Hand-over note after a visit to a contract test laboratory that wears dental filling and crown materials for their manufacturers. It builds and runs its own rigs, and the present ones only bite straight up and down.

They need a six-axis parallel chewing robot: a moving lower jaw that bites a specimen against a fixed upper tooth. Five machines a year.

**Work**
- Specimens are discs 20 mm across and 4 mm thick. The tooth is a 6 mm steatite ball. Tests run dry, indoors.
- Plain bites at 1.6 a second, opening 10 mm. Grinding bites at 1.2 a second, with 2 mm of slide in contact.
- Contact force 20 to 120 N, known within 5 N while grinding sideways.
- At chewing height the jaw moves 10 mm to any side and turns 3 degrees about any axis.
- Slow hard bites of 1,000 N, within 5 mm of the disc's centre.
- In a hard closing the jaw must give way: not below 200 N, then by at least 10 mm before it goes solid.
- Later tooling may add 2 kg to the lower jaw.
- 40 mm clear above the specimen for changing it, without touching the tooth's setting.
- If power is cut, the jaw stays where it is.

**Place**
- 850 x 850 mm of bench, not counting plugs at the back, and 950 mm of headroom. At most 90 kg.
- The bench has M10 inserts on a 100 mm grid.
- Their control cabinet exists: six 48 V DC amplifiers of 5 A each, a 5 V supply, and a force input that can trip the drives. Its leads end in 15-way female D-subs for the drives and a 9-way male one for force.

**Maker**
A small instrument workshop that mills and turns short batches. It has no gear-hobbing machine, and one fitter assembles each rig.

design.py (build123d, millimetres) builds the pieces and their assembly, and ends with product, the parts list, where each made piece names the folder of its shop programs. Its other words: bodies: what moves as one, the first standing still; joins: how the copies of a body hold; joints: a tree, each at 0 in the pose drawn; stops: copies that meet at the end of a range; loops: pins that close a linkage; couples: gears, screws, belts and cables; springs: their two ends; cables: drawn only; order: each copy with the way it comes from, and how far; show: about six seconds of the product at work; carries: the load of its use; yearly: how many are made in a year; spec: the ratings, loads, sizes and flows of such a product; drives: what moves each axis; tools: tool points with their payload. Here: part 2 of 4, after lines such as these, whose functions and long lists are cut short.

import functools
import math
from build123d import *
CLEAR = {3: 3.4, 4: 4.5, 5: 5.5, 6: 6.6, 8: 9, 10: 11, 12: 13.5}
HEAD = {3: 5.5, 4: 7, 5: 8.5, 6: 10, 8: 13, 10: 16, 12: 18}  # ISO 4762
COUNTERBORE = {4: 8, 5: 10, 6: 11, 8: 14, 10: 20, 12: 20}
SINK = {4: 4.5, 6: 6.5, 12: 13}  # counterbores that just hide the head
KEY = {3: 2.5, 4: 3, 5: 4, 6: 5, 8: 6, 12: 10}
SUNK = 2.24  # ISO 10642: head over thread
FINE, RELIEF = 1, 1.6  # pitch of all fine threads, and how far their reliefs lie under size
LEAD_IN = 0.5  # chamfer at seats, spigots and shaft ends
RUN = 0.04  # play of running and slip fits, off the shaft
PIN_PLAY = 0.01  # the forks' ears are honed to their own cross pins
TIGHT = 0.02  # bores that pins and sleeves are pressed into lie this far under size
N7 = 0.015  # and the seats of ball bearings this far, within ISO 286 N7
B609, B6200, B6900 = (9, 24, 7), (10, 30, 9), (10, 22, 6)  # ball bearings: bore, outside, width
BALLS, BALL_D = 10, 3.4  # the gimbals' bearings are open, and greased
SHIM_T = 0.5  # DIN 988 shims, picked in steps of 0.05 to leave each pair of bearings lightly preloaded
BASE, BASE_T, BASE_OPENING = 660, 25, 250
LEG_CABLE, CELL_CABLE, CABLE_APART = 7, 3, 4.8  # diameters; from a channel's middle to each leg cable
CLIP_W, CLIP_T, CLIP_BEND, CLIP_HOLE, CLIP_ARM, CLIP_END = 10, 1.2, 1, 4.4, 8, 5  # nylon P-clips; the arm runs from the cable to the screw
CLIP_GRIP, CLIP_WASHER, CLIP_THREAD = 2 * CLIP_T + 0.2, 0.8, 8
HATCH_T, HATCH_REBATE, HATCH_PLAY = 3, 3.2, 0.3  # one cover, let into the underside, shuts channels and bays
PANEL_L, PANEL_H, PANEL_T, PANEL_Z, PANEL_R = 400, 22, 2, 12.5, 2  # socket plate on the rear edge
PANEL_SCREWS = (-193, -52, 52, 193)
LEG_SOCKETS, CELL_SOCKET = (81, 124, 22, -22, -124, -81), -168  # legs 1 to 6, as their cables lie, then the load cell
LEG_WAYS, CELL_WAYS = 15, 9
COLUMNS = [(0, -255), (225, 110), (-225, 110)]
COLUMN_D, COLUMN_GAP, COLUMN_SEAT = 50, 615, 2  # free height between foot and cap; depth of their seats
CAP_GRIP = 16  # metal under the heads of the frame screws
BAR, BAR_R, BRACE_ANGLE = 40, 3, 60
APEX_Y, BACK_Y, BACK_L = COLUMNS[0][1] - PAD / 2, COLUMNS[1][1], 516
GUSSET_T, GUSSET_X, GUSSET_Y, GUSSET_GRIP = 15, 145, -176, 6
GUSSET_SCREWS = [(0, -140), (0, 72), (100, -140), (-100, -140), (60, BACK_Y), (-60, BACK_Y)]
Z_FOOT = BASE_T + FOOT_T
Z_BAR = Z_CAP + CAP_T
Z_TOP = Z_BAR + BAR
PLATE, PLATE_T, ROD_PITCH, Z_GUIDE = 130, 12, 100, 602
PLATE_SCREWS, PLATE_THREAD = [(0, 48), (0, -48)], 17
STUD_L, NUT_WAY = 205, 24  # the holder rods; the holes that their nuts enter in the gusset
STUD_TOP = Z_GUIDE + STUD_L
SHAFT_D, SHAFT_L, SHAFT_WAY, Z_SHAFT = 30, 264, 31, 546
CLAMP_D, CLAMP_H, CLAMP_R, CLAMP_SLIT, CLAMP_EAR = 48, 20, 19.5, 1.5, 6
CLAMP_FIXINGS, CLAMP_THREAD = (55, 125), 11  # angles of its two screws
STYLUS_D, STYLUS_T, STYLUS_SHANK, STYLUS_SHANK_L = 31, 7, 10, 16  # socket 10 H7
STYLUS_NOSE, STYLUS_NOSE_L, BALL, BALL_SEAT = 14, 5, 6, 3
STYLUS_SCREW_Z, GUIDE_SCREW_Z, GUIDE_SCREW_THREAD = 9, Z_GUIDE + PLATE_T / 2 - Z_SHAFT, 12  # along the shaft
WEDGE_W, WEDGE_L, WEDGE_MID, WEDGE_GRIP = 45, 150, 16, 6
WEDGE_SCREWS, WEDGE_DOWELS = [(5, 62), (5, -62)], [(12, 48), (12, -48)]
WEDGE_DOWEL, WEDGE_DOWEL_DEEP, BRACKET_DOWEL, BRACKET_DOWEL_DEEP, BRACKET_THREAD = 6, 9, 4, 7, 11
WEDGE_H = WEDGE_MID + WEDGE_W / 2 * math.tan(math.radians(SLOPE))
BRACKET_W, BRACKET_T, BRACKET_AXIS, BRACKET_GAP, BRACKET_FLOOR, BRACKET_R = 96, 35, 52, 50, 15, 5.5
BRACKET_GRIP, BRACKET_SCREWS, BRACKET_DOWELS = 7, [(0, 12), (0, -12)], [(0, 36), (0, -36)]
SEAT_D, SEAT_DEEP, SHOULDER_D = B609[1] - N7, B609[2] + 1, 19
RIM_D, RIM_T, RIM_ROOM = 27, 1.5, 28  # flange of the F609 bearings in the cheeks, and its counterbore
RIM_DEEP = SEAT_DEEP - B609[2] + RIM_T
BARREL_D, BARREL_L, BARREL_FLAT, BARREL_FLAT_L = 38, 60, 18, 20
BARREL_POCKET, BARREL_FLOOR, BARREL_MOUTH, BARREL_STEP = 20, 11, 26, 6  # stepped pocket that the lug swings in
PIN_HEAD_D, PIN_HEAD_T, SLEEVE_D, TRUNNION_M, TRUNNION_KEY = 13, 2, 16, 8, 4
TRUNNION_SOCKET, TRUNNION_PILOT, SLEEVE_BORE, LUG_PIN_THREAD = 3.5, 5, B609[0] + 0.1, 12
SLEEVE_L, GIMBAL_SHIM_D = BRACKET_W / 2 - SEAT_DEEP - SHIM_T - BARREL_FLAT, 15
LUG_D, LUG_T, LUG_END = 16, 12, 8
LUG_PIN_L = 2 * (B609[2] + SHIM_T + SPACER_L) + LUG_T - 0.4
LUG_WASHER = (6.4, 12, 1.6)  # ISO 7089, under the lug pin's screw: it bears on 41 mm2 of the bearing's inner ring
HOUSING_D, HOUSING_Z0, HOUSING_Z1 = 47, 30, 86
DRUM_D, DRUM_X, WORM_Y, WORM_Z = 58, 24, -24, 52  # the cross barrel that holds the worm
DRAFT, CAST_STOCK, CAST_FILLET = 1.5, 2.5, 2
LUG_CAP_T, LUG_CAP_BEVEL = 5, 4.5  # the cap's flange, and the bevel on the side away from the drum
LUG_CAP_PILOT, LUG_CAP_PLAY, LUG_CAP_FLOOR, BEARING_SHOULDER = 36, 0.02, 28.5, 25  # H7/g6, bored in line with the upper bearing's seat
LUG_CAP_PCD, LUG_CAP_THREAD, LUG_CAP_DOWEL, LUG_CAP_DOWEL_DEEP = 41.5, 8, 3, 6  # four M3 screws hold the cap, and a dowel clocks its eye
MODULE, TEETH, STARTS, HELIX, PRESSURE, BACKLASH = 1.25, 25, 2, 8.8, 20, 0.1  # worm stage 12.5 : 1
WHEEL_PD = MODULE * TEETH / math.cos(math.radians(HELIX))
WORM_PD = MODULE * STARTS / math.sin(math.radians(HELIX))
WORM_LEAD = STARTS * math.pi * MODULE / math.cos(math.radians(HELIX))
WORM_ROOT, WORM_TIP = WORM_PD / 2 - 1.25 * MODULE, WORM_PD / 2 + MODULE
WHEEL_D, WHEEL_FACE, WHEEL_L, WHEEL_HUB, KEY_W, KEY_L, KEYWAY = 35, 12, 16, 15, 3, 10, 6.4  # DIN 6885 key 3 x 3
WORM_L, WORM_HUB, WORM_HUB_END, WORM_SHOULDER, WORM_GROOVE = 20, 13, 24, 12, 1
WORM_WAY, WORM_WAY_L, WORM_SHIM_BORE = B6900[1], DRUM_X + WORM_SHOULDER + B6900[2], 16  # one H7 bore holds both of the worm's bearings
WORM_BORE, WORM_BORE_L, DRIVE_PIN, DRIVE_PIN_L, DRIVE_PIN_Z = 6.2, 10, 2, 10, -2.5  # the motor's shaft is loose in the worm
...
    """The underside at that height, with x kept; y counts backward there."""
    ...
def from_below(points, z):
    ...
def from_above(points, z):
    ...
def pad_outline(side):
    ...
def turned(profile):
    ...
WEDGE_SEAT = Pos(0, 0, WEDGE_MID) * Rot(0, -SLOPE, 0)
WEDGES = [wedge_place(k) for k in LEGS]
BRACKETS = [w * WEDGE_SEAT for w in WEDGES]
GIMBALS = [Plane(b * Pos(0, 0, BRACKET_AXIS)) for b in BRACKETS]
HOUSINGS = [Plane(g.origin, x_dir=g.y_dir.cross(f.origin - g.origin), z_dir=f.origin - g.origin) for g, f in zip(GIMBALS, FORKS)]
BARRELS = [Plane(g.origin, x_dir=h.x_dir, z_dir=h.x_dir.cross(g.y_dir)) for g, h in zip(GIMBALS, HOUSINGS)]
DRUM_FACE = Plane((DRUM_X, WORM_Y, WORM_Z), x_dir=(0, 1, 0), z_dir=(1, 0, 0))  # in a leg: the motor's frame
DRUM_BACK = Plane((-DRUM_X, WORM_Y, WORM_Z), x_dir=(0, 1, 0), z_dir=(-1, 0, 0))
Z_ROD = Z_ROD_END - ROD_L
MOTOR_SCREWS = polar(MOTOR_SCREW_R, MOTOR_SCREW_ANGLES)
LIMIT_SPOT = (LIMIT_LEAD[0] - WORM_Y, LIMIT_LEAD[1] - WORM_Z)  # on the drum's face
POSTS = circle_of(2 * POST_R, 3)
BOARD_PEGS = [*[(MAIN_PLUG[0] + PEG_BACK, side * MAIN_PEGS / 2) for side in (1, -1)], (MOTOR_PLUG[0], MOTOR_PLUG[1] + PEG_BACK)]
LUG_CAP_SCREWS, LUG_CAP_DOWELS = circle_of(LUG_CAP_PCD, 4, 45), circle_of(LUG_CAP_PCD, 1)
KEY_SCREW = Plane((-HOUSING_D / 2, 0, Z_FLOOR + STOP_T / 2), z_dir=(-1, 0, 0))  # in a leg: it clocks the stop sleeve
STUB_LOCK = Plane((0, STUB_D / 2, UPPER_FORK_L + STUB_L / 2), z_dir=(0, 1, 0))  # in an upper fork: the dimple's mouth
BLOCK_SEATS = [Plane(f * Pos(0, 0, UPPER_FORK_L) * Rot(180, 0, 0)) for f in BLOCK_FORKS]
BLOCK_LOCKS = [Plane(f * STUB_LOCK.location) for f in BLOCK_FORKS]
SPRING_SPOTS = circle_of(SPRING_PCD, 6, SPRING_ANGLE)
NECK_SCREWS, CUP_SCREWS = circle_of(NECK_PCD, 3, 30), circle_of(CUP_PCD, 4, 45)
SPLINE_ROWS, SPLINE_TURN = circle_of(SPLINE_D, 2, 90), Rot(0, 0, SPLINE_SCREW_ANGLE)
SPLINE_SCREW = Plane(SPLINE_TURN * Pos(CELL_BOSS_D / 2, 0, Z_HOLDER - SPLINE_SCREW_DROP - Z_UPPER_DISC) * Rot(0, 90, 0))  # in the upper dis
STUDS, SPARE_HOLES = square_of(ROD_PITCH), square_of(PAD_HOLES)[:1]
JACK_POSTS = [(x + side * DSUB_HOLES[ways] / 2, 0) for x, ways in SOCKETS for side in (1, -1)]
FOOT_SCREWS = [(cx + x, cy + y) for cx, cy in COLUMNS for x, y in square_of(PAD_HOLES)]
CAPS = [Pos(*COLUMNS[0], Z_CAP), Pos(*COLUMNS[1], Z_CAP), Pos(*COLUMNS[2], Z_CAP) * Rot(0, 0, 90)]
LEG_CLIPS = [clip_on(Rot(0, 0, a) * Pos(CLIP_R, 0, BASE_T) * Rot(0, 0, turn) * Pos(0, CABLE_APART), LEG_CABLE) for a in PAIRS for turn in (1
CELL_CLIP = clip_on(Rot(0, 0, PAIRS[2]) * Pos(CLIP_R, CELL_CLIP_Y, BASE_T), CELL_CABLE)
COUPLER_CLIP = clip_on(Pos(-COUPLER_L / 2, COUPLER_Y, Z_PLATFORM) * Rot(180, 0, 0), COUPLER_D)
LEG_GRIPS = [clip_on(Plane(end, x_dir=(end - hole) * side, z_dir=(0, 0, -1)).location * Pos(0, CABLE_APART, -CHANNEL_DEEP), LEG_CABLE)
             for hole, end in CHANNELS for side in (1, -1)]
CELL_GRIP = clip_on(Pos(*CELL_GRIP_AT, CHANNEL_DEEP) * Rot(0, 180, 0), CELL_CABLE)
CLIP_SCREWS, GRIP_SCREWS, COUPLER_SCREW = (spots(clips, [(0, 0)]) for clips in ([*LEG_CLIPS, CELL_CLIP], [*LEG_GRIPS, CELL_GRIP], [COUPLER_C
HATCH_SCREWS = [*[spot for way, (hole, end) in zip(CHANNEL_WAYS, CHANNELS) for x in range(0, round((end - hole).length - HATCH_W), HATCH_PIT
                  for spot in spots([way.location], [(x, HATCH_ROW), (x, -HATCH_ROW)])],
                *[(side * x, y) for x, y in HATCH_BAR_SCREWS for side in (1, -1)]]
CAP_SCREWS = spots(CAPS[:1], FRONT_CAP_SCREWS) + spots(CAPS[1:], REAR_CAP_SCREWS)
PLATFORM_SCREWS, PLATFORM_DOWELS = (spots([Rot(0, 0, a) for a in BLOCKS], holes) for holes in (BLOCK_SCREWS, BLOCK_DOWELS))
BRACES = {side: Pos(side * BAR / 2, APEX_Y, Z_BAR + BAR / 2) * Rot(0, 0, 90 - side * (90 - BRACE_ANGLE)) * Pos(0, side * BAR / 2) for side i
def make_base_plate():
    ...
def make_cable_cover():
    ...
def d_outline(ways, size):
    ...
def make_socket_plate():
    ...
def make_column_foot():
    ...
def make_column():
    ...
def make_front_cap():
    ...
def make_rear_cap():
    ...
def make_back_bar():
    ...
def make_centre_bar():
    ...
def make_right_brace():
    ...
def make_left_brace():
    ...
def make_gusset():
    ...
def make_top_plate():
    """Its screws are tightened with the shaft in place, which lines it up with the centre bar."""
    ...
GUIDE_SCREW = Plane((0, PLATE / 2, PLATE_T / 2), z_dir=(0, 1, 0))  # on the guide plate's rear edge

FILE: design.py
def make_guide_plate():
    """It is screwed to the stylus shaft and rises with it: at every setting the ball meets the specimen while the cup is 37 clear of the plate."""
    with BuildPart() as plate:
        extrude(pad_outline(PLATE), PLATE_T)
        with Locations(top(PLATE_T)):
            seat(SHAFT_D, PLATE_T)
        with from_above(STUDS, PLATE_T):
            Hole(12 / 2)  # M12
        with Locations(GUIDE_SCREW):
            Hole(CLEAR[5] / 2, PLATE / 2)
    return plate.part


def make_rod_collar():
    """A round nut, run down onto the top plate by hand: the four carry the holder while its clamp is slack."""
    return turned(COLLAR)


CLAMP_SCREW = Plane((-CLAMP_EAR, -CLAMP_R, CLAMP_H / 2), z_dir=(-1, 0, 0))  # the face that its head bears on


def make_clamp_collar():
    with BuildPart() as collar:
        revolve(half_section(CLAMP), Axis.Z)
        with Locations(CLAMP_SCREW):
            Cylinder(COUNTERBORE[5] / 2, CLAMP_D / 2, align=UP, mode=Mode.SUBTRACT)
            Cylinder(CLEAR[5] / 2, CLAMP_EAR, align=DOWN, mode=Mode.SUBTRACT)
            Cylinder(5 / 2, CLAMP_D, align=DOWN, mode=Mode.SUBTRACT)  # M5
        with Locations((0, -CLAMP_D / 2, 0)):
            Box(CLAMP_SLIT, CLAMP_D, CLAMP_H, align=UP, mode=Mode.SUBTRACT)
        with from_below(polar(CLAMP_R, CLAMP_FIXINGS), 0):
            tapped_hole(4, CLAMP_THREAD)
    return collar.part


def make_stylus_shaft():
    with BuildPart() as shaft:
        revolve(half_section(SHAFT), Axis.Z)
        with Locations(under(0)):
            reamed_hole(STYLUS_SHANK, STYLUS_SHANK_L + 1)
        with Locations(Plane((0, 0, STYLUS_SCREW_Z), z_dir=(0, 1, 0))):
            Cylinder(5 / 2, SHAFT_D, align=UP, mode=Mode.SUBTRACT)  # M5 set screw
        with Locations(Plane((0, SHAFT_D / 2, GUIDE_SCREW_Z), z_dir=(0, 1, 0))):
            tapped_hole(5, GUIDE_SCREW_THREAD)
    return shaft.part


def make_stylus():
    return turned(STYLUS)


# ---------------------------------------------------------------- gimbal
def make_wedge():
    with BuildPart() as wedge:
        with BuildSketch(Plane.XZ):
            Polygon((-WEDGE_W / 2, 0), (WEDGE_W / 2, 0), (WEDGE_W / 2, WEDGE_H), (-WEDGE_W / 2, 2 * WEDGE_MID - WEDGE_H), align=None)
        extrude(amount=WEDGE_L / 2, both=True)
        with from_above(WEDGE_SCREWS, WEDGE_H):
            screw_hole(8, WEDGE_H - WEDGE_GRIP)
        with from_below(WEDGE_DOWELS, 0):
            reamed_hole(WEDGE_DOWEL, WEDGE_DOWEL_DEEP)
        with Locations(WEDGE_SEAT):
            with Locations(*BRACKET_SCREWS):
                tapped_hole(6, BRACKET_THREAD)
            with Locations(*BRACKET_DOWELS):
                reamed_hole(BRACKET_DOWEL, BRACKET_DOWEL_DEEP)
    return wedge.part


def bracket_outline():
    with BuildSketch() as outline:
        Rectangle(BRACKET_W, BRACKET_AXIS + BRACKET_T / 2, align=(Align.CENTER, Align.MIN))
        with Locations((0, BRACKET_FLOOR)):
            RectangleRounded(BRACKET_GAP, 2 * BRACKET_AXIS, BRACKET_R, align=(Align.CENTER, Align.MIN), mode=Mode.SUBTRACT)
    return outline.sketch


def make_gimbal_bracket():
    with BuildPart() as bracket:
        extrude(Plane.YZ * bracket_outline(), BRACKET_T / 2, both=True)
        with BuildSketch(Plane.XZ):
            Rectangle(BRACKET_T, BRACKET_AXIS, align=(Align.CENTER, Align.MIN))
            with Locations((0, BRACKET_AXIS)):
                Circle(BRACKET_T / 2)
        extrude(amount=BRACKET_W, both=True, mode=Mode.INTERSECT)
        with Locations(*[Plane((0, side * BRACKET_W / 2, BRACKET_AXIS), z_dir=(0, side, 0)) for side in (1, -1)]):
            Hole(RIM_ROOM / 2, RIM_DEEP)
            with Locations((0, 0, -RIM_DEEP)):
                seat(SEAT_D, BRACKET_W / 2)
        with from_above(BRACKET_SCREWS, BRACKET_FLOOR):
            screw_hole(6, BRACKET_FLOOR - BRACKET_GRIP)
        with from_below(BRACKET_DOWELS, 0):
            reamed_hole(BRACKET_DOWEL, BRACKET_DOWEL_DEEP)
    return bracket.part


def make_gimbal_barrel():
    """Its axis is z; the lug enters from -x, the trunnions along y."""
    with BuildPart() as barrel:
        revolve(half_section(BARREL), Axis.Z)
        with Locations(Plane((BARREL_FLOOR, 0, 0), z_dir=(-1, 0, 0))):
            Cylinder(BARREL_POCKET / 2, BARREL_D, align=UP, mode=Mode.SUBTRACT)
            with Locations((0, 0, BARREL_FLOOR + BARREL_STEP)):
                Cylinder(BARREL_MOUTH / 2, BARREL_D, align=UP, mode=Mode.SUBTRACT)
        with Locations(*[Plane((0, side * BARREL_FLAT, 0), x_dir=(1, 0, 0), z_dir=(0, side, 0)) for side in (1, -1)]):
            Box(BARREL_D, BARREL_FLAT_L, BARREL_D, align=UP, mode=Mode.SUBTRACT)
            Hole(TRUNNION_M / 2, BARREL_FLAT)
    return barrel.part


def keyed_pin(profile):
    """A pin with a hexagon socket in its head."""
    with BuildPart() as pin:
        revolve(half_section(profile), Axis.Z)
        with Locations(top(PIN_HEAD_T)):
            drilled_hole(TRUNNION_KEY, TRUNNION_PILOT)
        hex_socket(TRUNNION_KEY, PIN_HEAD_T, TRUNNION_SOCKET)
    return pin.part


def make_trunnion():
    return keyed_pin(TRUNNION)


def make_trunnion_sleeve():
    return turned(SLEEVE)


def make_lug_pin():
    with BuildPart() as pin:
        add(keyed_pin(LUG_PIN))
        with Locations(under(-LUG_PIN_L)):
            tapped_hole(6, LUG_PIN_THREAD)
    return pin.part


def make_lug_spacer():
    return turned(SPACER)


# ---------------------------------------------------------------- leg
def make_lug_cap():
    """Its pilot lines the lower bearing up with the upper one, and its dowel clocks the eye: any cap fits any housing."""
    with BuildPart() as cap:
        revolve(half_section(LUG_CAP), Axis.Z)
        with Locations(*[(side * (LUG_T + LUG_D) / 2, 0, LUG_END) for side in (1, -1)]):
            Box(LUG_D, LUG_D, 2 * LUG_END, align=DOWN, mode=Mode.SUBTRACT)
        with Locations(Plane.YZ):
            Hole(B609[0] / 2)
        with BuildSketch(Plane.YZ):
            with Locations((HOUSING_D / 2, HOUSING_Z0 - LUG_CAP_T)):
                RegularPolygon(LUG_CAP_BEVEL, 4)
        extrude(amount=HOUSING_D, both=True, mode=Mode.SUBTRACT)
        with from_above(LUG_CAP_SCREWS, HOUSING_Z0):
            Hole(CLEAR[3] / 2)
        with from_above(LUG_CAP_DOWELS, HOUSING_Z0):
            Hole(LUG_CAP_DOWEL / 2)
    return cap.part


@functools.cache
def housing_casting():
    """Two crossed drums with stock on their four end faces, drafted from the parting at x = 0."""
    r, end, low, high = HOUSING_D / 2, DRUM_X + CAST_STOCK, HOUSING_Z0 - CAST_STOCK, HOUSING_Z1 + CAST_STOCK
    small, slant = DRUM_D + 1 - 2 * end * tan(DRAFT), r * tan(DRAFT)
    with BuildPart() as casting:
        with BuildSketch(Plane.XZ):
            Polygon((-r, low + slant), (0, low), (r, low + slant), (r, high - slant), (0, high), (-r, high - slant), align=None)
        extrude(amount=r, both=True)
        Cylinder(r, 2 * high + 2, rotation=(0, 0, 90), mode=Mode.INTERSECT)
        with Locations(DRUM_FACE.offset(-DRUM_X) * Rot(0, 0, 180)):
            add(cutter([(0, -end), (small, -end), (DRUM_D + 1, 0), (small, end), (0, end)]))
        fillet([e for e in casting.edges().filter_by(GeomType.BSPLINE) if e.center().Z > HOUSING_Z0 - slant], CAST_FILLET)
    return casting.part


def make_gear_housing():
    with BuildPart() as housing:
        add(housing_casting())
        for face in (DRUM_FACE, DRUM_BACK, top(HOUSING_Z1)):
            split(bisect_by=face, keep=Keep.BOTTOM)
        with Locations(under(HOUSING_Z0)):
            Cylinder(CAP_ROOM / 2, DRUM_D, align=UP, mode=Mode.SUBTRACT)
            seat(LUG_CAP_PILOT, Z_UPPER - HOUSING_Z0)
        with from_below(LUG_CAP_SCREWS, HOUSING_Z0):
            tapped_hole(3, LUG_CAP_THREAD)
        with from_below(LUG_CAP_DOWELS, HOUSING_Z0):
            reamed_hole(LUG_CAP_DOWEL, LUG_CAP_DOWEL_DEEP, 0)
        with Locations(under(Z_UPPER)):
            seat(B6200[1] - N7, B6200[2])
            Hole(BEARING_SHOULDER / 2, HOUSING_Z1 - Z_UPPER)
        with Locations(top(HOUSING_Z1)):
            seat(TUBE_D, TUBE_THREAD)
            Hole((TUBE_D - FINE) / 2, HOUSING_Z1 - Z_FLOOR)
        with Locations(DRUM_FACE):
            seat(WORM_WAY, WORM_WAY_L)
            with Locations(LIMIT_SPOT):
                Hole(LIMIT_HOLE / 2, DRUM_X - 4)
        with Locations(DRUM_BACK):
            Hole(PLUG_M / 2, DRUM_X)
            with Locations(*MOTOR_SCREWS):
                screw_hole(4, MOTOR_SCREW_SINK)
            with Locations(FILLER):
                Hole(5 / 2, FILLER_THREAD)  # M5
        with Locations(KEY_SCREW):
            Hole(3 / 2, HOUSING_D / 4)  # M3
    return housing.part


def make_worm():
    outside = WORM_TIP + 0.5
    mouth = WORM_GROOVE / 2 + (outside - WORM_ROOT) * tan(PRESSURE)
    with BuildSketch(Plane.XZ) as groove:
        Polygon((WORM_ROOT, -WORM_GROOVE / 2), (outside, -mouth), (outside, mouth), (WORM_ROOT, WORM_GROOVE / 2), align=None)
    turn = sweep(groove.sketch, Helix(WORM_LEAD, WORM_LEAD, WORM_PD / 2), is_frenet=True)
    with BuildPart() as worm:
        revolve(half_section(WORM), Axis.Z)
        for start in range(STARTS):
            for k in range(-2, 2):
                add(Pos(0, 0, k * WORM_LEAD) * Rot(0, 0, 360 * start / STARTS) * turn, mode=Mode.SUBTRACT)
        with Locations(top(WORM_HUB_END)):
            drilled_hole(WORM_BORE, WORM_BORE_L)
            CounterSinkHole(WORM_BORE / 2, WORM_BORE / 2 + 0.3, 1, counter_sink_angle=90)
            Box(WORM_HUB, DRIVE_SLOT, DRIVE_SLOT_L, align=DOWN, mode=Mode.SUBTRACT)
    return worm.part


def make_worm_plug():
    with BuildPart() as plug:
        revolve(half_section(PLUG), Axis.Z)
        with from_above(circle_of(PLUG_PINS, 2), PLUG_T):
            Hole(PLUG_PIN_D / 2, PLUG_PIN_DEEP)  # for a pin spanner
        with Locations(top(PLUG_T)):
            Hole(PLUG_DIMPLE / 2, 1)
    return plug.part


def make_motor_flange():
    with BuildPart() as flange:
        revolve(half_section(FLANGE), Axis.Z)
        with Locations(*MOTOR_SCREWS):
            Hole(CLEAR[4] / 2)
        with Locations(LIMIT_SPOT):
            Hole(LIMIT_HOLE / 2)
    return flange.part


def cover_body(wall):
    """The cover's outside, or with a wall the room in it: a cone with an ear above and below."""
    grow = (COVER_D1 - FLANGE_D) / 2 / COVER_L
    lean, length = math.degrees(math.atan(grow)), COVER_L - wall
    with BuildPart() as body:
        Cone(FLANGE_D / 2 - wall, FLANGE_D / 2 - wall + grow * length, length, align=UP)
        ear = cutter([(0, -EAR_L - EAR_RAMP + wall), (2 * (EAR_R - wall) - 15, -EAR_L - EAR_RAMP + wall), (2 * (EAR_R - wall), -EAR_L + wall),
                      (2 * (EAR_R - wall), 2), (0, 2)])
        with Locations(*[Location((0, side * (EAR_TIP - EAR_R), COVER_L), (-side * lean, 0, 0)) for side in (1, -1)]):
            add(ear)
        split(bisect_by=top(length), keep=Keep.BOTTOM)
    return body.part


GLAND_FACE = Plane((-GLAND_SEAT, 0, GLAND_Z), z_dir=(-1, 0, 0))


def make_motor_cover():
    """Open at both ends: it goes over the motor before the board does, and the plugs are mated through its outer end."""
    with BuildPart() as cover:
        add(cover_body(0))
        split(bisect_by=top(Z_LID), keep=Keep.BOTTOM)
        add(cover_body(COVER_WALL), mode=Mode.SUBTRACT)
        with Locations(GLAND_FACE):
            Cylinder(GLAND_PAD / 2, GLAND_PAD_T, align=DOWN)
            Hole(12.3 / 2, 2 * GLAND_PAD_T)
    return cover.part


def make_cover_lid():
    with BuildPart() as lid:
        add(cover_body(0))
        split(bisect_by=top(Z_LID), keep=Keep.TOP)
        with Locations(top(COVER_L)):
            Cylinder(COVER_BOSS / 2, COVER_BOSS_L, align=UP)
        chamfer(lid.faces().sort_by(Axis.Z)[-1].edges(), 1)
        with from_above([(0, side * (EAR_TIP - EAR_R - LID_PLAY)) for side in (1, -1)], Z_LID):
            Cylinder(EAR_R - COVER_WALL - LID_PLAY, LID_PEG_L, align=DOWN)
        chamfer(lid.edges().group_by(Axis.Z)[0], 0.8)
        with from_above(POSTS, COVER_L):
            Cylinder(LID_BOSS / 2, COVER_L - Z_BOARD - BOARD_T - LID_POST_L, align=DOWN)
            CounterBoreHole(CLEAR[3] / 2, 3.2, COVER_SINK, 10)
    return lid.part


def make_leg_board():
    with BuildPart() as board:
        Cylinder(BOARD_D / 2, BOARD_T, align=UP)
        with Locations(*POSTS):
            Hole(3.2 / 2)
        with Locations(*BOARD_PEGS):
            Hole(PEG_D / 2)
    return board.part


def make_limit_board():
    with BuildPart() as board:
        with BuildSketch():
            Rectangle(STRIP_L - STRIP_W / 2, STRIP_W, align=(Align.MIN, Align.CENTER))
            with Locations((STRIP_L - STRIP_W / 2, 0)):
                Circle(STRIP_W / 2)
        extrude(amount=STRIP_T)
    return board.part


def sleeve_slot(width, y, low, high):
    """A slot from outside down to y, between two places along the limit board."""
    with BuildSketch(Plane((0, -y, Z_STRIP - Z_FLOOR), x_dir=(0, 0, 1), z_dir=(0, -1, 0))) as slot:
        with Locations(((low + high) / 2, 0)):
            SlotOverall(high - low, width)
    extrude(slot.sketch, TUBE_D, mode=Mode.SUBTRACT)


def make_stop_ring():
    """The nut's lower stop, with a sleeve that carries the limit board: the tube screws on and off over both."""
    with BuildPart() as ring:
        revolve(half_section(STOP), Axis.Z)
        with Locations((0, -STOP_FLAT, 0)):  # room for the sensors' lead
            Box(TUBE_D, TUBE_D, STOP_L - 1, align=(Align.CENTER, Align.MAX, Align.MIN), mode=Mode.SUBTRACT)
        sleeve_slot(STRIP_SEAT, STRIP_Y, -STRIP_W, STRIP_L + 0.1)
        for low, high in WINDOWS:
            sleeve_slot(WINDOW_W, STOP_FLAT, low, high)
        with Locations((-STOP_D / 2, 0, 0)):
            Box(TUBE_D, STOP_NOTCH, STOP_T, align=(Align.MAX, Align.CENTER, Align.MIN), mode=Mode.SUBTRACT)
        with Locations(Plane((0, 0, Z_ROD + NUT_LOCK_Z - Z_FLOOR), z_dir=(1, 0, 0))):
            Hole(STOP_ACCESS / 2)
    return ring.part


def make_outer_tube():
    with BuildPart() as tube:
        revolve(half_section(TUBE), Axis.Z)
        with Locations(top(TUBE_L)):
            Hole(GUIDE_M / 2, GUIDE_THREAD + 1.5)
        with Locations(Plane((0, 0, HOOK_Z), z_dir=(-1, 0, 0))):
            Cylinder(HOOK_D / 2, TUBE_D, align=UP, mode=Mode.SUBTRACT)
    return tube.part

def make_rod_guide():
    with BuildPart() as guide:
        revolve(half_section(GUIDE), Axis.Z)
        Box(TUBE_D, GUIDE_FLATS, 2 * GUIDE_L, mode=Mode.INTERSECT)
    return guide.part


def make_push_rod():
    with BuildPart() as rod:
        revolve(half_section(ROD), Axis.Z)
        with Locations(Plane((0, 0, NUT_LOCK_Z), z_dir=(1, 0, 0))):
            Hole(NUT_LOCK_M / 2)
    return rod.part


def make_tip_guide():
    return turned(TIP)


def make_rod_end():
    with BuildPart() as end:
        revolve(half_section(ROD_END), Axis.Z)
        with Locations(Plane((0, 0, END_T / 2), z_dir=(1, 0, 0))):
            Hole((TOMMY_D - TIGHT) / 2)
    return end.part


def make_lock_ring():
    with BuildPart() as ring:
        revolve(half_section(LOCK), Axis.Z)
        Box(ROD_D, LOCK_FLATS, LOCK_T, align=UP, mode=Mode.INTERSECT)
    return ring.part


# ---------------------------------------------------------------- top joint
def ear_outline():
    """A fork seen along its pin: a round tip, two flanks and their blends into the hub."""
    touch = (FORK_TIP * cos(FORK_FLANK), -FORK_TIP * sin(FORK_FLANK))
    shoulder = FORK_ROOT + FORK_GAP / 2
    root = (touch[0] + (shoulder - touch[1]) * tan(FORK_FLANK), shoulder)
    half = [touch, root, (FORK_D, shoulder), (FORK_D, 2 * LOWER_FORK_L)]
    with BuildSketch() as outline:
        with BuildLine():
            Polyline(*half, *[(-x, y) for x, y in reversed(half)])
            ThreePointArc((-touch[0], touch[1]), (0, -FORK_TIP), touch)
        make_face()
        fillet([v for v in outline.vertices() if abs(abs(v.X) - root[0]) < 0.01], FORK_BLEND)
    return outline.sketch


def fork(profile, pin):  # the slot's root is round
    """Its ears are hardened and honed, and run greased on their pin. Their inner edges are bevelled, to pass the other fork's with both pins at full swing."""
    with BuildPart() as piece:
        revolve(half_section(profile), Axis.Z)
        extrude(Plane.YZ * ear_outline(), FORK_D, both=True, mode=Mode.INTERSECT)
        with BuildSketch(Plane.XZ):
            SlotCenterToCenter(2 * FORK_ROOT, FORK_GAP, rotation=90)
        extrude(amount=FORK_D, both=True, mode=Mode.SUBTRACT)
        for x, y in square_of(2):
            with BuildSketch(Plane((0, y * EAR_BEVEL_Y, 0), x_dir=(0, 0, 1), z_dir=(x, y, 0))):
                SlotCenterToCenter(2 * EAR_BEVEL_L, 2 * EAR_BEVEL_R)
            extrude(amount=FORK_D, mode=Mode.SUBTRACT)
        with Locations(Plane.YZ):
            Hole((pin + PIN_PLAY) / 2)
    return piece.part


def make_upper_fork():
    with BuildPart() as piece:
        add(fork(UPPER_FORK, BIG_PIN))
        with Locations(STUB_LOCK):
            Cone(0, STUB_DIMPLE / 2, STUB_DIMPLE / 2, align=DOWN, mode=Mode.SUBTRACT)
    return piece.part


def make_lower_fork():
    with BuildPart() as piece:
        add(fork(LOWER_FORK, SMALL_PIN))
        with Locations(top(LOWER_FORK_L)):
            Hole(JOINT_M / 2, LOWER_FORK_L - FORK_ROOT)
    return piece.part


def make_cross_block():
    with BuildPart() as block:
        Box(CROSS, CROSS, CROSS)
        with Locations(Plane.YZ):
            Hole((BIG_PIN - TIGHT) / 2)
        with Locations(Plane.XZ):
            Hole((SMALL_PIN - TIGHT) / 2)
    return block.part


def make_cross_pin():
    with BuildPart() as pin:
        revolve(half_section(CROSS_PIN), Axis.Z)
        with Locations(Plane.XZ):
            Hole(PIN_WAY / 2)
    return pin.part


def make_joint_block():
    with BuildPart() as block:
        with Locations((BLOCK_X0, 0, 0)):
            Box(BLOCK_X1 - BLOCK_X0, BLOCK_W, BLOCK_T, align=(Align.MIN, Align.CENTER, Align.MAX))
        for face in BLOCK_SEATS:
            split(bisect_by=face, keep=Keep.BOTTOM)
        with Locations(*BLOCK_SEATS):
            seat(STUB_D, BLOCK_T)
        with Locations(*[lock.offset(-STUB_D / 2) for lock in BLOCK_LOCKS]):
            Cylinder(5 / 2, BLOCK_T + STUB_D, align=UP, mode=Mode.SUBTRACT)  # M5
        with Locations(*BLOCK_DOWELS):
            reamed_hole(BLOCK_DOWEL, BLOCK_DOWEL_DEEP)
        with Locations(*BLOCK_SCREWS):
            Hole(6 / 2)  # M6
    return block.part


# ---------------------------------------------------------------- platform and lower tooling
def make_platform():
    with BuildPart() as platform:
        Cylinder(PLATFORM_D / 2, PLATFORM_T, align=UP)
        with from_above(polar(RECESS_R, BLOCKS), PLATFORM_T):
            Hole(RECESS_D / 2, RECESS_DEEP)
        with Locations(*PLATFORM_SCREWS):
            Hole(CLEAR[6] / 2)
        with Locations(top(PLATFORM_T)):
            seat(PILOT_D, PILOT_L + 1)
            Hole(LEAD_WAY / 2)
        with from_below(circle_of(PEDESTAL_PCD, 6), 0):
            screw_hole(6, SINK[6])
        with from_below(PLATFORM_DOWELS, 0):
            reamed_hole(BLOCK_DOWEL, BLOCK_DOWEL_DEEP)
        with from_below(COUPLER_SCREW, 0):
            tapped_hole(4, CLIP_THREAD)
    return platform.part


def make_pedestal():
    with BuildPart() as pedestal:
        revolve(half_section(PEDESTAL), Axis.Z)
        with from_below(circle_of(PEDESTAL_PCD, 6), 0):
            Hole(6 / 2)  # M6
        with from_below(NECK_SCREWS, -PILOT_L):
            screw_hole(5, PILOT_L + PEDESTAL_H - NECK_GRIP)
    return pedestal.part


def make_lower_disc():
    with BuildPart() as disc:
        revolve(half_section(LOWER_DISC), Axis.Z)
        with from_above(SPRING_SPOTS, LOWER_T):
            CounterBoreHole((GUIDE_PIN - TIGHT) / 2, SPRING_SEAT / 2, SPRING_POCKET)
        with Locations(*NECK_SCREWS):
            Hole(5 / 2)  # M5
    return disc.part


def make_upper_disc():
    with BuildPart() as disc:
        revolve(half_section(UPPER_DISC), Axis.Z)
        with from_above(SPRING_SPOTS, UPPER_T):
            CounterBoreHole((GUIDE_SLEEVE_D - TIGHT) / 2, HEAD_ROOM / 2, GUIDE_SINK)
        with from_below(SPRING_SPOTS, 0):
            Hole(SPRING_CUP_D / 2 + 0.25, CUP_RECESS)
        with Locations(*CUP_SCREWS):
            Hole(4 / 2)  # M4
        with Locations(SPLINE_SCREW):
            Hole(4 / 2, CELL_BOSS_D / 2)  # M4
    return disc.part


def make_guide_shaft():
    with BuildPart() as shaft:
        revolve(half_section(GUIDE_SHAFT), Axis.Z)
        with Locations(top(GUIDE_PIN_L), under(-GUIDE_SPIGOT)):
            tapped_hole(5, GUIDE_PIN_THREAD)
    return shaft.part


def make_guide_sleeve():
    return turned(GUIDE_SLEEVE)


def make_spring_cup():
    return turned(SPRING_CUP)


def make_module_spring():  # a coil with closed and ground ends, drawn as its envelope
    with BuildPart() as spring:
        Cylinder(SPRING_D / 2, SPRING_L, align=UP)
        Hole(SPRING_D / 2 - SPRING_WIRE)
    return spring.part


def make_specimen_cup():
    with BuildPart() as cup:
        revolve(half_section(CUP), Axis.Z)
        with Locations((0, 0, CUP_T)):  # the front half of the wall is open, so tests run dry
            Box(TABLE_D, TABLE_D, CUP_H, align=(Align.CENTER, Align.MAX, Align.MIN), mode=Mode.SUBTRACT)
        with from_above(CUP_SCREWS, CUP_T):
            screw_hole(4, SINK[4])
        with from_below(SPRING_SPOTS, 0):
            Hole(HEAD_ROOM / 2, HEAD_ROOM_DEEP)
    return cup.part


def make_specimen_holder():
    with BuildPart() as holder:
        revolve(half_section(HOLDER), Axis.Z)
        with Locations(*[(0, side * (HOLDER_FLATS + HOLDER_D) / 2, 0) for side in (1, -1)]):
            Box(HOLDER_D, HOLDER_D, HOLDER_T - HOLDER_LIP, align=UP, mode=Mode.SUBTRACT)
    return holder.part


# ---------------------------------------------------------------- bought parts
@functools.cache
def cap_screw(m, length):  # ISO 4762
    with BuildPart() as screw:
        revolve(half_section([(0, -length), (m, -length, 0.1 * m), (m, 0), (HEAD[m], 0), (HEAD[m], m, 0.1 * m), (0, m)]), Axis.Z)
        hex_socket(KEY[m], m, 0.55 * m)
    return screw.part


def sunk_screw(m, length):  # ISO 10642
    with BuildPart() as screw:
        revolve(half_section([(0, -length), (m, -length, 0.1 * m), (m, (1 - SUNK) * m / 2), (SUNK * m, 0), (0, 0)]), Axis.Z)
        hex_socket(round(0.65 * m * 2) / 2, 0, 0.4 * m)
    return screw.part


def button_screw(m, length, head, height, key):  # ISO 7380, and ISO 7045 with its recess drawn alike
    with BuildPart() as screw:
        revolve(half_section([(0, -length), (m, -length, 0.1 * m), (m, 0), (head, 0), (head, 0.15 * height), (0.88 * head, 0.5 * height),
                              (0.7 * head, 0.8 * height), (0.5 * head, height), (0, height)]), Axis.Z)
        hex_socket(key, height, 0.6 * height)
    return screw.part


def set_screw(m, length, point=0.12):  # ISO 4026, and ISO 4027 with a longer point
    with BuildPart() as screw:
        revolve(half_section([(0, -length), (m, -length, point * m), (m, 0), (0, 0)]), Axis.Z)
        hex_socket(m / 2, 0, 0.4 * length)
    return screw.part


def hex_nut(m, flats, height):  # ISO 4032, ISO 4035
    with BuildPart() as nut:
        revolve(half_section([(m, 0), (flats, 0), (1.2 * flats, 0.06 * flats), (1.2 * flats, height - 0.06 * flats), (flats, height), (m, height)]), Axis.Z)
        with BuildSketch():
            RegularPolygon(flats / 2, 6, major_radius=False)
        extrude(amount=height, mode=Mode.INTERSECT)
    return nut.part


def ring(bore, outside, height):
    return turned([(bore, 0), (outside, 0), (outside, height), (bore, height)])


def dowel(d, length):
    return turned([(0, 0), (d, 0, 0.1 * d), (d, length, 0.1 * d), (0, length)])


def inner_ring(size):
    bore, outside, width = size
    split_at = bore + 0.32 * (outside - bore)
    return turned([(bore, 0, 0.3), (split_at, 0), (split_at, width), (bore, width, 0.3)])


def outer_ring(size):
    """With the balls and the two seals, which lie below its faces."""
    bore, outside, width = size
    split_at, land = bore + 0.32 * (outside - bore) + 0.2, outside - 0.25 * (outside - bore)
    return turned([(split_at, 0.3), (land, 0.3), (land, 0), (outside, 0, 0.3), (outside, width, 0.3), (land, width), (land, width - 0.3),
                   (split_at, width - 0.3)])


def open_ring(size):
    """The outer ring with its balls and their cage."""
    bore, outside, width = size
    land, circle = outside - 0.25 * (outside - bore), bore + 0.32 * (outside - bore) + 0.2 + BALL_D
    with BuildPart() as bearing:
        revolve(half_section([(land, 0), (outside, 0, 0.3), (outside, width, 0.3), (land, width)]), Axis.Z)
        with Locations(top(width / 2)):
            add(cutter([(circle - 1.6, -0.4), (circle + 1.6, -0.4), (circle + 1.6, 0.4), (circle - 1.6, 0.4)]))
            with PolarLocations(circle / 2, BALLS):
                Sphere(BALL_D / 2, rotation=(0, 0, 90))
    return bearing.part


def make_flanged_ring():
    with BuildPart() as bearing:
        add(open_ring(B609))
        with Locations((0, 0, B609[2] - RIM_T)):
            add(ring(B609[1] - 1, RIM_D, RIM_T))
    return bearing.part


def make_guide_bush():
    return turned([(GUIDE_PIN, 0, 0.2), (BUSH_D, 0, 0.3), (BUSH_D, BUSH_L, 0.3), (GUIDE_PIN, BUSH_L, 0.2)])


def gap_flank(r, z, root, side):
    """The furthest that the worm's thread reaches into the wheel at this radius and height, as the two turn together."""
    def reach(angle):
        across = -WORM_Y - r * cos(angle)
        half = (WORM_LEAD / STARTS - WORM_GROOVE + BACKLASH) / 2 - (math.hypot(across, z) - WORM_ROOT) * tan(PRESSURE)
        along = side * half + WORM_LEAD * math.atan2(z, across) / math.tau
        return angle + math.degrees((along - r * sin(angle)) / (WHEEL_PD / 2))

    span = math.degrees(math.acos(root / r))
    return polar(r, [side * max(side * reach(span * k / 40) for k in range(-40, 41))])[0]


def gap_section(z):
    """The gap between two of the wheel's teeth, on +x."""
    root = -WORM_Y - math.sqrt((WORM_TIP + 0.25 * MODULE) ** 2 - z ** 2)
    radii = [root + (WHEEL_D / 2 + 0.3 - root) * share for share in (0, 0.15, 0.35, 0.65, 1)]
    left, right = ([gap_flank(r, z, root, side) for r in radii] for side in (1, -1))
    with BuildSketch(top(z)) as section:
        with BuildLine():
            Spline(right)
            Line(right[-1], left[-1])
            Spline(left)
            Line(left[0], right[0])
        make_face()
    return section.sketch


def make_worm_wheel():
    """Throated, so the worm bears on a line across each tooth: 170 MPa at the leg's 1,000 N (ISO/TR 14521), where its bronze bears 520."""
    gap = loft([gap_section((WHEEL_FACE / 2 + 0.4) * k / 3) for k in range(-3, 4)])
    with BuildPart() as wheel:
        Cylinder(WHEEL_D / 2, WHEEL_FACE)
        Torus(-WORM_Y, -WORM_Y - WHEEL_PD / 2 - MODULE, mode=Mode.SUBTRACT)
        with PolarLocations(0, TEETH, 180 / TEETH):
            add(gap, mode=Mode.SUBTRACT)
        Cylinder(WHEEL_HUB / 2, WHEEL_L)
        with Locations(top(WHEEL_L / 2), under(-WHEEL_L / 2)):
            CounterSinkHole(B6200[0] / 2, B6200[0] / 2 + 0.3, counter_sink_angle=90)
        Box(KEYWAY, KEY_W, WHEEL_L, align=(Align.MIN, Align.CENTER, Align.CENTER), mode=Mode.SUBTRACT)
    return wheel.part


def make_lead_screw():  # whirled from solid bar, with its collar and ends machined to order
    shoulder, tail = Z_UPPER + B6200[2], Z_LOWER - SCREW_TAIL
    with BuildPart() as screw:
        revolve(half_section([(0, tail), (B6200[0], tail, C), (B6200[0], shoulder), (THRUST_D, shoulder), (THRUST_D, shoulder + THRUST_L, 0.3),
                              (SCREW_D, shoulder + THRUST_L), (SCREW_D, Z_TIP, C), (0, Z_TIP)]), Axis.Z)
        with BuildSketch(Plane((KEYWAY - KEY_W - 0.2, 0, WORM_Z), x_dir=(0, 0, 1), z_dir=(1, 0, 0))):
            SlotOverall(KEY_L, KEY_W)
        extrude(amount=KEY_W, mode=Mode.SUBTRACT)
        with Locations(top(Z_TIP)):
            tapped_hole(5, 10)
    return screw.part


def make_lead_nut():
    """Bronze, packed with the worm's grease. Its outside is turned to order, and its two blind seats are spotted through its own rod, on the bench."""
    with BuildPart() as nut:
        revolve(half_section([(SCREW_D + 1, 0), (NUT_D, 0, C), (NUT_D, NUT_T), (ROD_M, NUT_T), (ROD_M, NUT_L, C), (SCREW_D, NUT_L), (SCREW_D, SKIRT_L),
                              (SKIRT_BORE, SKIRT_L), (SKIRT_BORE, SKIRT_LIP), (SCREW_D + 1, SKIRT_LIP)]), Axis.Z)
        Box(FOLLOWER_LUG + FOLLOWER_PLAY, NUT_D, SKIRT_L, align=UP, mode=Mode.SUBTRACT)
        with Locations(*[Plane((side * ROD_D / 2, 0, NUT_T + MAGNET_T + NUT_LOCK_Z), z_dir=(side, 0, 0)) for side in (1, -1)]):
            Hole(NUT_LOCK_M / 2 + 0.05, NUT_LOCK_L)
    return nut.part


def make_nut_follower():
    """Its two lugs turn it with the nut. Its spring lifts it against the thread's lower flanks, and so holds the nut down on the upper ones."""
    with BuildPart() as follower:
        Cylinder((NUT_D - FOLLOWER_PLAY) / 2, FOLLOWER_L, align=UP)
        Box(FOLLOWER_LUG, NUT_D, FOLLOWER_L, align=UP, mode=Mode.INTERSECT)
        Cylinder((SKIRT_BORE - FOLLOWER_PLAY) / 2, FOLLOWER_L, align=UP)
        Hole(SCREW_D / 2)
    return follower.part


def make_nut_spring():  # a crest-to-crest wave spring, drawn as its envelope
    return ring(*NUT_SPRING)


def make_wheel_key():
    with BuildPart() as key:
        with BuildSketch():
            SlotOverall(KEY_L, KEY_W)
        extrude(amount=KEY_W)
    return key.part


def make_rod_seal():
    with BuildPart() as seal:
        Torus((ROD_D + SEAL_CORD) / 2, SEAL_CORD / 2)
    return seal.part


def make_motor_stator():  # can, magnets and end shields
    way = MOTOR_SHAFT + 0.06
    with BuildPart() as stator:
        revolve(half_section([(way, -MOTOR_PILOT_L), (MOTOR_PILOT - RUN, -MOTOR_PILOT_L, C), (MOTOR_PILOT - RUN, 0), (MOTOR_D, 0, C),
                              (MOTOR_D, MOTOR_L, C), (way, MOTOR_L), (way, MOTOR_L - 9), (MOTOR_D - 16, MOTOR_L - 9), (MOTOR_D - 16, 9), (way, 9)]), Axis.Z)
        with from_below(circle_of(2 * MOTOR_SCREW_R, 4), 0):
            Hole(4 / 2, 8)
        with from_above(POSTS, MOTOR_L):
            Hole(3 / 2, 7.5)
        with from_above(MOTOR_TAGS, MOTOR_L):
            Box(2.8, 0.8, 4, align=UP)
    return stator.part


def make_motor_rotor():  # shaft, armature and commutator
    shaft, end = MOTOR_SHAFT - 0.01, MOTOR_L + ENCODER_L - 3
    with BuildPart() as rotor:
        revolve(half_section([(0, -MOTOR_SHAFT_L), (shaft, -MOTOR_SHAFT_L, C), (shaft, 9.1), (10, 9.1), (10, 11), (MOTOR_D - 17, 11, 2), (MOTOR_D - 17, 52, 2),
                              (15, 52), (15, MOTOR_L - 9.1), (shaft, MOTOR_L - 9.1), (shaft, end, C), (0, end)]), Axis.Z)
        with Locations(Plane((0, 0, DRIVE_PIN_Z - FLANGE_T), z_dir=(1, 0, 0))):
            Hole((DRIVE_PIN - TIGHT) / 2)
    return rotor.part


def make_encoder_case():
    return turned([(MOTOR_SHAFT + 1, 0), (ENCODER_D, 0), (ENCODER_D, ENCODER_L, 1), (0, ENCODER_L), (0, ENCODER_L - 2), (ENCODER_D - 3, ENCODER_L - 2),
                   (ENCODER_D - 3, 2), (MOTOR_SHAFT + 1, 2)])


def make_encoder_disc():
    bore = MOTOR_SHAFT - 0.01
    return turned([(bore, 2.1), (9, 2.1), (9, 6), (ENCODER_D - 5, 6), (ENCODER_D - 5, 7), (bore, 7)])


def post_depth(length):
    return min(POST_DEPTH, length - 1)


def make_post_standoff(length):
    with BuildPart() as standoff:
        Cylinder(0.59 * POST_AF, length, align=UP)
        chamfer(standoff.edges().filter_by(GeomType.CIRCLE), 0.08 * POST_AF)  # turned ends, which cut the hexagon's corners
        with BuildSketch():
            RegularPolygon(POST_AF / 2, 6, major_radius=False, rotation=30)
        extrude(amount=length, mode=Mode.INTERSECT)
        with Locations((0, 0, length)):
            Cylinder(POST_M / 2, post_depth(length), align=DOWN, mode=Mode.SUBTRACT)  # female thread, at its major diameter
        Cylinder(POST_M / 2 - 0.65 * POST_PITCH, 1.5 * POST_PITCH, align=DOWN)  # undercut
        with Locations((0, 0, -1.5 * POST_PITCH)):
            Cylinder(POST_M / 2, POST_STUD - 1.5 * POST_PITCH, align=DOWN)  # stud
        chamfer(standoff.edges().group_by(Axis.Z)[0], 0.6 * POST_PITCH)
    return standoff.part


def make_cable_gland():
    way = LEG_CABLE + 0.2
    with BuildPart() as gland:
        revolve(half_section([(way, -8), (12, -8), (12, 5.5), (16.7, 5.5), (16.7, 17), (12, 22), (way, 22)]), Axis.Z)
        with BuildSketch():
            RegularPolygon(15 / 2, 6, major_radius=False)
            Circle(way / 2, mode=Mode.SUBTRACT)
        extrude(amount=3.5)
    return gland.part


def d_sub_nuts(ways):
    return [(side * DSUB_HOLES[ways] / 2, 0) for side in (1, -1)]


def make_d_sub(ways, male):  # shell, insert and contacts as one
    """Its flange lies behind the plate, with a clinched M3 nut at each end."""
    rows = ((ways + 1) // 2, -DSUB_ROWS / 2), (ways // 2, DSUB_ROWS / 2)
    contacts = [((k - (count - 1) / 2) * DSUB_PITCH, y) for count, y in rows for k in range(count)]
    inside = (DSUB_SHELL[0] + 0.9, DSUB_SHELL[1] - 0.9)
    with BuildPart() as socket:
        with BuildSketch():
            RectangleRounded(DSUB_HOLES[ways] - DSUB_FLANGE[0], DSUB_FLANGE[1], 1)
        extrude(amount=-DSUB_FLANGE_T)
        extrude(d_outline(ways, DSUB_REAR), DSUB_REAR_L, (0, 0, -1))
        with Locations(*d_sub_nuts(ways)):
            Cylinder(DSUB_NUT[0] / 2, DSUB_NUT[1], align=DOWN)
            Hole(3 / 2)
        extrude(d_outline(ways, DSUB_SHELL if male else inside), DSUB_SHELL_L, (0, 0, 1))
        if male:
            extrude(d_outline(ways, inside), DSUB_SHELL_L, (0, 0, 1), mode=Mode.SUBTRACT)
        with from_above(contacts, 0):
            Cylinder(DSUB_PIN / 2, DSUB_SHELL_L - male, align=UP, mode=Mode.ADD if male else Mode.SUBTRACT)
        with from_above(contacts, -DSUB_REAR_L):
            Cylinder(0.8 * DSUB_PIN, DSUB_CUPS, align=DOWN)
    return socket.part


def coupler_body():
    """From the joint back to the cable."""
    return [(COUPLER_D, 0, C), (COUPLER_D, COUPLER_L - 8), (2 * CELL_CABLE, COUPLER_L), (0, COUPLER_L)]


def make_cell_plug():
    return turned([(0, -COUPLER_THREAD), (COUPLER_M, -COUPLER_THREAD, C), (COUPLER_M, 0), *coupler_body()])


def make_cell_coupler():
    return turned([(0, COUPLER_THREAD + 2), (COUPLER_M, COUPLER_THREAD + 2), (COUPLER_M, 0), *coupler_body()])


def make_p_clip(cable):
    """Its screw hole is at the origin, and the cable runs along x on the -y side."""
    r, b, reach = (cable + CLIP_T) / 2, CLIP_BEND + CLIP_T / 2, cable / 2 + CLIP_ARM  # to the middle of the band: the loop, the upper leg's bend
    loop, upper = r + CLIP_T / 2, CLIP_GRIP - CLIP_T / 2
    fall = math.degrees(math.asin((loop - upper - b) / (r + b)))
    knee = (r + b) * cos(fall) - reach
    with BuildPart() as band:
        with BuildLine(Plane.YZ) as path:
            Line((CLIP_END, CLIP_T / 2), (-reach, CLIP_T / 2))
            CenterArc((-reach, loop), r, -90, -270 - fall)
            CenterArc((knee, upper + b), b, 180 - fall, 90 + fall)
            Line((knee, upper), (CLIP_END, upper))
        with BuildSketch(Plane((0, CLIP_END, CLIP_T / 2), x_dir=(1, 0, 0), z_dir=(0, -1, 0))):
            Rectangle(CLIP_W, CLIP_T)
        sweep(path=path.line)
        Hole(CLIP_HOLE / 2)
        fillet(band.edges().filter_by(Axis.Z).group_by(Axis.Y)[-1], 0.4 * CLIP_W)
    return band.part


def make_load_cell():
    """The spline's shaft bears on its button, and its lead leaves by the middle of its base."""
    button, body = CELL_BUTTON[0], CELL_T - CELL_BUTTON[1]
    return turned([(0, 0), (CELL_D, 0, 0.3), (CELL_D, body, C), (button, body), (button, CELL_T, 0.3), (0, CELL_T)])


def make_spline_shaft():  # with its circlip, and tapped to order
    with BuildPart() as shaft:
        Cylinder(SPLINE_D / 2, SPLINE_L, align=UP)
        with Locations(*SPLINE_ROWS):
            Hole(SPLINE_BALL / 2)
        with Locations(top(Z_SPLINE_NUT - Z_SPLINE - SPLINE_CLIP_PLAY)):
            Cylinder(SPLINE_CLIP[0] / 2, SPLINE_CLIP[1], align=DOWN)
        with Locations(top(SPLINE_L)):
            tapped_hole(SPLINE_M, HOLDER_STUD + 1.5, FINE)
    return shaft.part


def make_spline_nut():  # its two rows of balls are drawn as ribs
    way, (width, deep) = SPLINE_D + 0.2, SPLINE_KEYWAY
    with BuildPart() as nut:
        revolve(half_section([(way, 0), (SPLINE_NUT_D, 0, C), (SPLINE_NUT_D, SPLINE_NUT_L, C), (way, SPLINE_NUT_L)]), Axis.Z)
        with Locations(*SPLINE_ROWS):
            Cylinder((SPLINE_BALL - RUN) / 2, SPLINE_NUT_L, align=UP)
        with BuildSketch(Plane((SPLINE_NUT_D / 2, 0, SPLINE_NUT_L / 2), x_dir=(0, 0, 1), z_dir=(1, 0, 0))):
            SlotOverall(SPLINE_KEYWAY_L, width)
        extrude(amount=-deep, mode=Mode.SUBTRACT)
    return nut.part


def make_specimen():  # a disc of the dental material on test
    return turned([(0, 0), (SPECIMEN_D - 0.1, 0, C), (SPECIMEN_D - 0.1, SPECIMEN_T, C), (0, SPECIMEN_T)])


def make_ball():
    with BuildPart() as ball:
        Sphere(BALL / 2)
    return ball.part


# ---------------------------------------------------------------- assembly
FLIP, ALONG_X, ALONG_Y, AGAINST_X = Rot(180, 0, 0), Rot(0, 90, 0), Rot(-90, 0, 0), Rot(0, -90, 0)
SIDES = (Rot(-90, 0, 0), Rot(90, 0, 0))  # z toward +y and toward -y
PANEL = Pos(0, BASE / 2, PANEL_Z) * ALONG_Y
Z_CLAMP, Z_COUPLER = Z_TOP + PLATE_T, Z_PLATFORM - CLIP_T - COUPLER_D / 2
WHEEL_TURN = Rot(0, 0, -90)  # a tooth faces the worm


def each(frames, *places):
    """Every place in every leg's frame."""
    return [(f.location if isinstance(f, Plane) else f) * p for f in frames for p in places or [Location()]]


def copies(piece, places):
    return [place * piece for place in places]


def at(points, z, turn=Location()):
    return [Pos(x, y, z) * turn for x, y in points]


if __name__ == "__main__":
    cheek_seats = [side * Pos(0, 0, BRACKET_W / 2 - SEAT_DEEP) for side in SIDES]
    barrel_seats = [side * Pos(0, 0, BARREL_L / 2 - SEAT_DEEP) for side in (ALONG_X, AGAINST_X)]
    screw_seats = [Pos(0, 0, Z_LOWER), Pos(0, 0, Z_UPPER)]
    worm_seats = [Pos(0, 0, -DRUM_X - WORM_SHOULDER - B6900[2]), Pos(0, 0, WORM_SHOULDER - DRUM_X)]
    motor, rear = Pos(0, 0, FLANGE_T), Pos(0, 0, FLANGE_T + MOTOR_L)
    nut_locks = [Pos(0, 0, Z_ROD + NUT_LOCK_Z) * side * Pos(0, 0, ROD_D / 2) for side in (ALONG_X, AGAINST_X)]
    blocks = [Rot(0, 0, a) * Pos(0, 0, Z_PLATFORM) for a in BLOCKS]

    clips, coupler = [*LEG_CLIPS, CELL_CLIP, COUPLER_CLIP, *LEG_GRIPS, CELL_GRIP], Pos(0, COUPLER_Y, Z_COUPLER)
    gimbal_shim, lower_ends, upper_ends = ring(SLEEVE_BORE, GIMBAL_SHIM_D, SHIM_T), at(SPRING_SPOTS, Z_LOWER_DISC, FLIP), at(SPRING_SPOTS, Z_GUIDE_TOP)
    stud = turned([(0, -STUD_L), (12, -STUD_L, 0.6), (12, 0, 0.6), (0, 0)])
    assembly = Compound(children=[
        Location() * make_base_plate(),  # Base plate-1
        PANEL * make_socket_plate(),  # Socket plate-1
        *copies(make_d_sub(LEG_WAYS, True), each([PANEL], *[Pos(x, 0) for x in LEG_SOCKETS])),  # Leg socket
        PANEL * Pos(CELL_SOCKET, 0) * make_d_sub(CELL_WAYS, False),  # Cell socket-1
        *copies(make_post_standoff(JACK_POST_L), each([PANEL], *at(JACK_POSTS, PANEL_T))),  # Jack post
        *copies(cap_screw(4, 10), each([PANEL], *at([(x, 0) for x in PANEL_SCREWS], PANEL_T))),  # Panel screw
        Pos(0, 0, HATCH_REBATE - HATCH_T) * make_cable_cover(),  # Cable cover-1
        *copies(sunk_screw(3, 8), at(HATCH_SCREWS, HATCH_REBATE - HATCH_T, FLIP)),  # Cable cover screw
        *copies(make_p_clip(LEG_CABLE), LEG_CLIPS + LEG_GRIPS),  # Cable clip
        *copies(make_p_clip(CELL_CABLE), [CELL_CLIP, CELL_GRIP]),  # Lead clip
        COUPLER_CLIP * make_p_clip(COUPLER_D),  # Coupler clip-1
        *copies(ring(4.3, 9, CLIP_WASHER), each(clips, Pos(0, 0, CLIP_GRIP))),  # Clip washer
        *copies(button_screw(4, 10, 8, 3.1, 2.5), each(clips, Pos(0, 0, CLIP_GRIP + CLIP_WASHER))),  # Clip screw
        coupler * ALONG_X * make_cell_plug(),  # Cell plug-1
        coupler * AGAINST_X * make_cell_coupler(),  # Cell coupler-1
        *copies(make_column_foot(), at(COLUMNS, BASE_T)),  # Column foot
        *copies(cap_screw(6, 16), at(FOOT_SCREWS, Z_FOOT - SINK[6])),  # Foot screw
        *copies(make_column(), at(COLUMNS, Z_FOOT - COLUMN_SEAT)),  # Column
        *copies(sunk_screw(12, 35), at(COLUMNS, BASE_T, FLIP)),  # Lower column screw
        *copies(cap_screw(12, 35), at(COLUMNS, Z_BAR - SINK[12])),  # Upper column screw
        CAPS[0] * make_front_cap(),  # Front cap-1
        *copies(make_rear_cap(), CAPS[1:]),  # Rear cap
        *copies(cap_screw(8, 30), at(CAP_SCREWS, Z_BAR - CAP_GRIP, FLIP)),  # Cap screw
        Pos(0, BACK_Y, Z_BAR + BAR / 2) * make_back_bar(),  # Back bar-1
        Pos(0, 0, Z_BAR + BAR / 2) * make_centre_bar(),  # Centre bar-1
        BRACES[1] * make_right_brace(),  # Right brace-1
        BRACES[-1] * make_left_brace(),  # Left brace-1
        Pos(0, 0, Z_BAR - GUSSET_T) * make_gusset(),  # Gusset-1
        *copies(cap_screw(8, 20), at(GUSSET_SCREWS, Z_BAR - GUSSET_GRIP, FLIP)),  # Gusset screw
        Pos(0, 0, Z_TOP) * make_top_plate(),  # Top plate-1
        *copies(cap_screw(6, 20), at(PLATE_SCREWS, Z_CLAMP - SINK[6])),  # Top plate screw
        Pos(0, 0, Z_CLAMP) * make_clamp_collar(),  # Clamp collar-1
        *copies(cap_screw(4, 16), at(polar(CLAMP_R, CLAMP_FIXINGS), Z_TOP + SINK[4], FLIP)),  # Collar screw
        Pos(0, 0, Z_CLAMP) * CLAMP_SCREW.location * cap_screw(5, 16),  # Clamp screw-1
        *copies(stud, at(STUDS[:2], STUD_TOP)),  # Rear holder rod
        *copies(stud, at(STUDS[2:], STUD_TOP)),  # Front holder rod
        *copies(make_rod_collar(), at(STUDS, Z_CLAMP)),  # Rod collar
        *copies(hex_nut(12, 18, 10.8), at(STUDS, Z_GUIDE + PLATE_T)),  # Rod nut
        Pos(0, 0, Z_GUIDE) * make_guide_plate(),  # Guide plate-1
        Pos(0, 0, Z_GUIDE) * GUIDE_SCREW.location * cap_screw(5, 60),  # Guide plate screw-1
        Pos(0, 0, Z_SHAFT) * make_stylus_shaft(),  # Stylus shaft-1
        Pos(0, 0, Z_SHAFT) * make_stylus(),  # Stylus-1
        Pos(0, (STYLUS_SHANK - RUN) / 2 + 8, Z_SHAFT + STYLUS_SCREW_Z) * ALONG_Y * set_screw(5, 8),  # Stylus screw-1
        Pos(0, 0, Z_BALL) * make_ball(),  # Steatite ball-1
        *copies(make_wedge(), WEDGES),  # Wedge
        *copies(cap_screw(8, 20), each(WEDGES, *at(WEDGE_SCREWS, WEDGE_GRIP))),  # Wedge screw
        *copies(dowel(WEDGE_DOWEL, 16), each(WEDGES, *at(WEDGE_DOWELS, -8))),  # Wedge dowel
        *copies(make_gimbal_bracket(), BRACKETS),  # Gimbal bracket
        *copies(cap_screw(6, 16), each(BRACKETS, *at(BRACKET_SCREWS, BRACKET_GRIP))),  # Bracket screw
        *copies(dowel(BRACKET_DOWEL, 12), each(BRACKETS, *at(BRACKET_DOWELS, -6))),  # Bracket dowel
        *copies(make_flanged_ring(), each(GIMBALS, *cheek_seats)),  # Cheek bearing outer
        *copies(inner_ring(B609), each(BARRELS, *cheek_seats)),  # Cheek bearing inner
        *copies(make_gimbal_barrel(), each(BARRELS, ALONG_X)),  # Gimbal barrel
        *copies(make_trunnion_sleeve(), each(BARRELS, *[side * Pos(0, 0, BARREL_FLAT) for side in SIDES])),  # Trunnion sleeve
        *copies(gimbal_shim, each(BARRELS, *[place * Pos(0, 0, -SHIM_T) for place in cheek_seats])),  # Trunnion shim
        *copies(make_trunnion(), each(BARRELS, *[place * Pos(0, 0, B609[2]) for place in cheek_seats])),  # Trunnion
        *copies(open_ring(B609), each(BARRELS, *barrel_seats)),  # Barrel bearing outer
        *copies(inner_ring(B609), each(HOUSINGS, *barrel_seats)),  # Barrel bearing inner
        *copies(make_lug_spacer(), each(HOUSINGS, *[side * Pos(0, 0, LUG_T / 2) for side in (ALONG_X, AGAINST_X)])),  # Lug spacer
        *copies(gimbal_shim, each(HOUSINGS, *[place * Pos(0, 0, -SHIM_T) for place in barrel_seats])),  # Lug shim
        *copies(make_lug_pin(), each(HOUSINGS, barrel_seats[0] * Pos(0, 0, B609[2]))),  # Lug pin
        *copies(ring(*LUG_WASHER), each(HOUSINGS, barrel_seats[1] * Pos(0, 0, B609[2]))),  # Lug pin washer
        *copies(button_screw(6, 12, 10.5, 3.3, 4), each(HOUSINGS, barrel_seats[1] * Pos(0, 0, B609[2] + LUG_WASHER[2]))),  # Lug pin screw
        *copies(make_lug_cap(), each(HOUSINGS)),  # Lug cap
        *copies(cap_screw(3, 12), each(HOUSINGS, *at(LUG_CAP_SCREWS, HOUSING_Z0 - LUG_CAP_T, FLIP))),  # Lug cap screw
        *copies(dowel(LUG_CAP_DOWEL, 10), each(HOUSINGS, *at(LUG_CAP_DOWELS, HOUSING_Z0 - LUG_CAP_T + LEAD_IN))),  # Lug cap dowel
        *copies(make_gear_housing(), each(HOUSINGS)),  # Gear housing
        *copies(outer_ring(B6200), each(HOUSINGS, *screw_seats)),  # Screw bearing outer
        *copies(inner_ring(B6200), each(HOUSINGS, *screw_seats)),  # Screw bearing inner
        *copies(ring(SHIM_BORE, B6200[1] - 0.1, SHIM_T), each(HOUSINGS, Pos(0, 0, Z_SHIM))),  # Bearing shim
